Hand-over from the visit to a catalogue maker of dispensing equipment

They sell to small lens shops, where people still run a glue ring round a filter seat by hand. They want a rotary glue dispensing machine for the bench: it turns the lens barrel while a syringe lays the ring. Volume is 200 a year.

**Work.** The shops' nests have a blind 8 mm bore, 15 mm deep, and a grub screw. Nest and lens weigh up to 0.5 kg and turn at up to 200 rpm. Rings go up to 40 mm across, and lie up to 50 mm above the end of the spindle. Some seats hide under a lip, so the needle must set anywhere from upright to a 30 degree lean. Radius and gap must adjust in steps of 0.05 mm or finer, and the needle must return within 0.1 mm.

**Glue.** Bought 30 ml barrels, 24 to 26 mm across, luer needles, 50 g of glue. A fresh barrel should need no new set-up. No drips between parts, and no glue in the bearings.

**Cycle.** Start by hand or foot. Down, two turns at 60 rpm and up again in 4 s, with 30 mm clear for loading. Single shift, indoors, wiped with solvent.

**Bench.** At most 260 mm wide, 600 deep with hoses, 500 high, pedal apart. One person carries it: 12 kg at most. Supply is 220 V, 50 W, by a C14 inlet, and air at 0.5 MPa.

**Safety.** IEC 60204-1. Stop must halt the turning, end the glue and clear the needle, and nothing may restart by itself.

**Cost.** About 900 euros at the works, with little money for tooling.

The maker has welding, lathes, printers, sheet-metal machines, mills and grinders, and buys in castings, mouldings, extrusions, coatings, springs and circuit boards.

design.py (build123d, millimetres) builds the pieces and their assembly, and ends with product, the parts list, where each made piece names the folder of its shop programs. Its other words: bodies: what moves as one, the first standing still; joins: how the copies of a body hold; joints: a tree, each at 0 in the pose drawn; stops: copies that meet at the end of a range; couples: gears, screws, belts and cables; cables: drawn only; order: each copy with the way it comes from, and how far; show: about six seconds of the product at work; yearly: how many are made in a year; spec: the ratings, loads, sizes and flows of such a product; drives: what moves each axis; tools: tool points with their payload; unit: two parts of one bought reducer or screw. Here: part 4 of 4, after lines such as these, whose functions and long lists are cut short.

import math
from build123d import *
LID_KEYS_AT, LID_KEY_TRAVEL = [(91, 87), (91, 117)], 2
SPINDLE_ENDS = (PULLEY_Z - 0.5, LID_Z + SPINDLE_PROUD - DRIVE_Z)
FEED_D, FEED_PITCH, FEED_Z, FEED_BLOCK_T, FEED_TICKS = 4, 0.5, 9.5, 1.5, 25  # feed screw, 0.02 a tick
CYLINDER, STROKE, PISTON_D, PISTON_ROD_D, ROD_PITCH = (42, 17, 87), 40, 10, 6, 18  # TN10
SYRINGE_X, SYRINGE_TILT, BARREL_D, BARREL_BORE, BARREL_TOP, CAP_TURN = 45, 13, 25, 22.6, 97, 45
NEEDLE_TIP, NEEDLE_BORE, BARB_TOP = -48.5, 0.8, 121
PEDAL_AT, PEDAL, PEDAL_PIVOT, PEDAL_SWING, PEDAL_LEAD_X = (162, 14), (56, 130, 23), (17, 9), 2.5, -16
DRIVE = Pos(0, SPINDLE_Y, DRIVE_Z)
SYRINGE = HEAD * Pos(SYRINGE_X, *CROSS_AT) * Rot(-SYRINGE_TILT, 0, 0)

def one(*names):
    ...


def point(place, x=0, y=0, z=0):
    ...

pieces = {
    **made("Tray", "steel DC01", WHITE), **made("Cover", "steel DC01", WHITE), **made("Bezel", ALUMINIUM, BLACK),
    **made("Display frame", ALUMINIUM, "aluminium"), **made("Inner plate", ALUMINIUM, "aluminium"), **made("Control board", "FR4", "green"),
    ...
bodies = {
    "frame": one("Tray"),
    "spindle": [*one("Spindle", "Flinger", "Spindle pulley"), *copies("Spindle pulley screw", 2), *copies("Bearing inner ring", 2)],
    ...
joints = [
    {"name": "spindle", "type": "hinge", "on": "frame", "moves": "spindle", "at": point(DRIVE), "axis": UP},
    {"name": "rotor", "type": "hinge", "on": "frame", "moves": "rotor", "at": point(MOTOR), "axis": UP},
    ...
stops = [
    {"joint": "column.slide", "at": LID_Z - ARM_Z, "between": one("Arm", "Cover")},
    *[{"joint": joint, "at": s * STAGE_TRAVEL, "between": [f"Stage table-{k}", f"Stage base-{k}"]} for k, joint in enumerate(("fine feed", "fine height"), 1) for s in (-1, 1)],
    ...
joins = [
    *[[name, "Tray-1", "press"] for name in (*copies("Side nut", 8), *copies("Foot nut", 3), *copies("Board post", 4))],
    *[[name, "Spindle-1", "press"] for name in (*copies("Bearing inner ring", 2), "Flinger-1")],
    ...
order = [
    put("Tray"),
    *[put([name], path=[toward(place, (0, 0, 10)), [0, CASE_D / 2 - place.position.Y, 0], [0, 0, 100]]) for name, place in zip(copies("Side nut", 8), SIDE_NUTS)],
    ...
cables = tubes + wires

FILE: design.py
product = {
    "name": "Rotary glue dispenser", "yearly": 200, "pieces": pieces, "bodies": bodies, "joins": joins, "joints": joints, "stops": stops,
    "couples": [
        {"follows": "rotor", "drive": "spindle", "between": one("Motor pulley", "Spindle pulley"), "belt": "Belt-1"},
        {"follows": "fine feed", "drive": "feed knob", "ratio": FEED_PITCH / 360, "between": one("Stage table", "Stage knob"), "unit": True},
        {"follows": "fine height", "drive": "height knob", "ratio": FEED_PITCH / 360, "between": ["Stage table-2", "Stage knob-2"], "unit": True},
    ],
    "drives": [
        {"joint": "spindle", "by": one("Motor", "Motor rotor"), "rated": 0.34, "peak": 0.7, "speed": 1200, "brake": False},  # 2 to 1; rated by the belt, peak by the driver's current
        {"joint": "lift", "by": one("Cylinder", "Piston rods"), "rated": 50, "peak": 78, "speed": 200, "brake": False},  # up and down at 0.5 MPa
    ],
    "tools": [{"on": "Spindle-1", "at": point(DRIVE, z=SPINDLE_ENDS[1]), "payload_kg": 0.5}, {"on": "Needle-1", "at": point(SYRINGE, z=NEEDLE_TIP), "payload_kg": 0.05}],
    "cables": cables, "order": order,
    "show": [
        {"move": {"column.slide": 10, "reach": -8, "tilt": 6, "cross rod.turn": -5}, "seconds": 0.8},
        {"move": {"feed knob": -2880, "height knob": 2880}, "seconds": 0.8},
        {"move": {"start": LID_KEY_TRAVEL}, "seconds": 0.2}, {"move": {"start": 0, "lift": STROKE}, "seconds": 0.5},
        {"move": {"spindle": 360}, "seconds": 1.2, "steady": True}, {"move": {"lift": 0}, "seconds": 0.5},
        {"move": {"pedal": PEDAL_SWING}, "seconds": 0.2}, {"move": {"pedal": 0, "lift": STROKE}, "seconds": 0.5},
        {"move": {"spindle": 720}, "seconds": 1.2, "steady": True}, {"move": {"lift": 0}, "seconds": 0.5},
    ],
    "spec": {
        "grams": 10000,
        "volts": 220, "watts": 50,
        "flows": [
            {"of": "air", "bar": 5, "in": point(SYRINGE, z=BARREL_TOP + 5), "out": point(SYRINGE, z=BARREL_TOP - 10), "bore": 1.5},
            {"of": "glue", "bar": 5, "in": point(SYRINGE, z=-11), "out": point(SYRINGE, z=NEEDLE_TIP + 1), "bore": NEEDLE_BORE},
        ],
    },
}
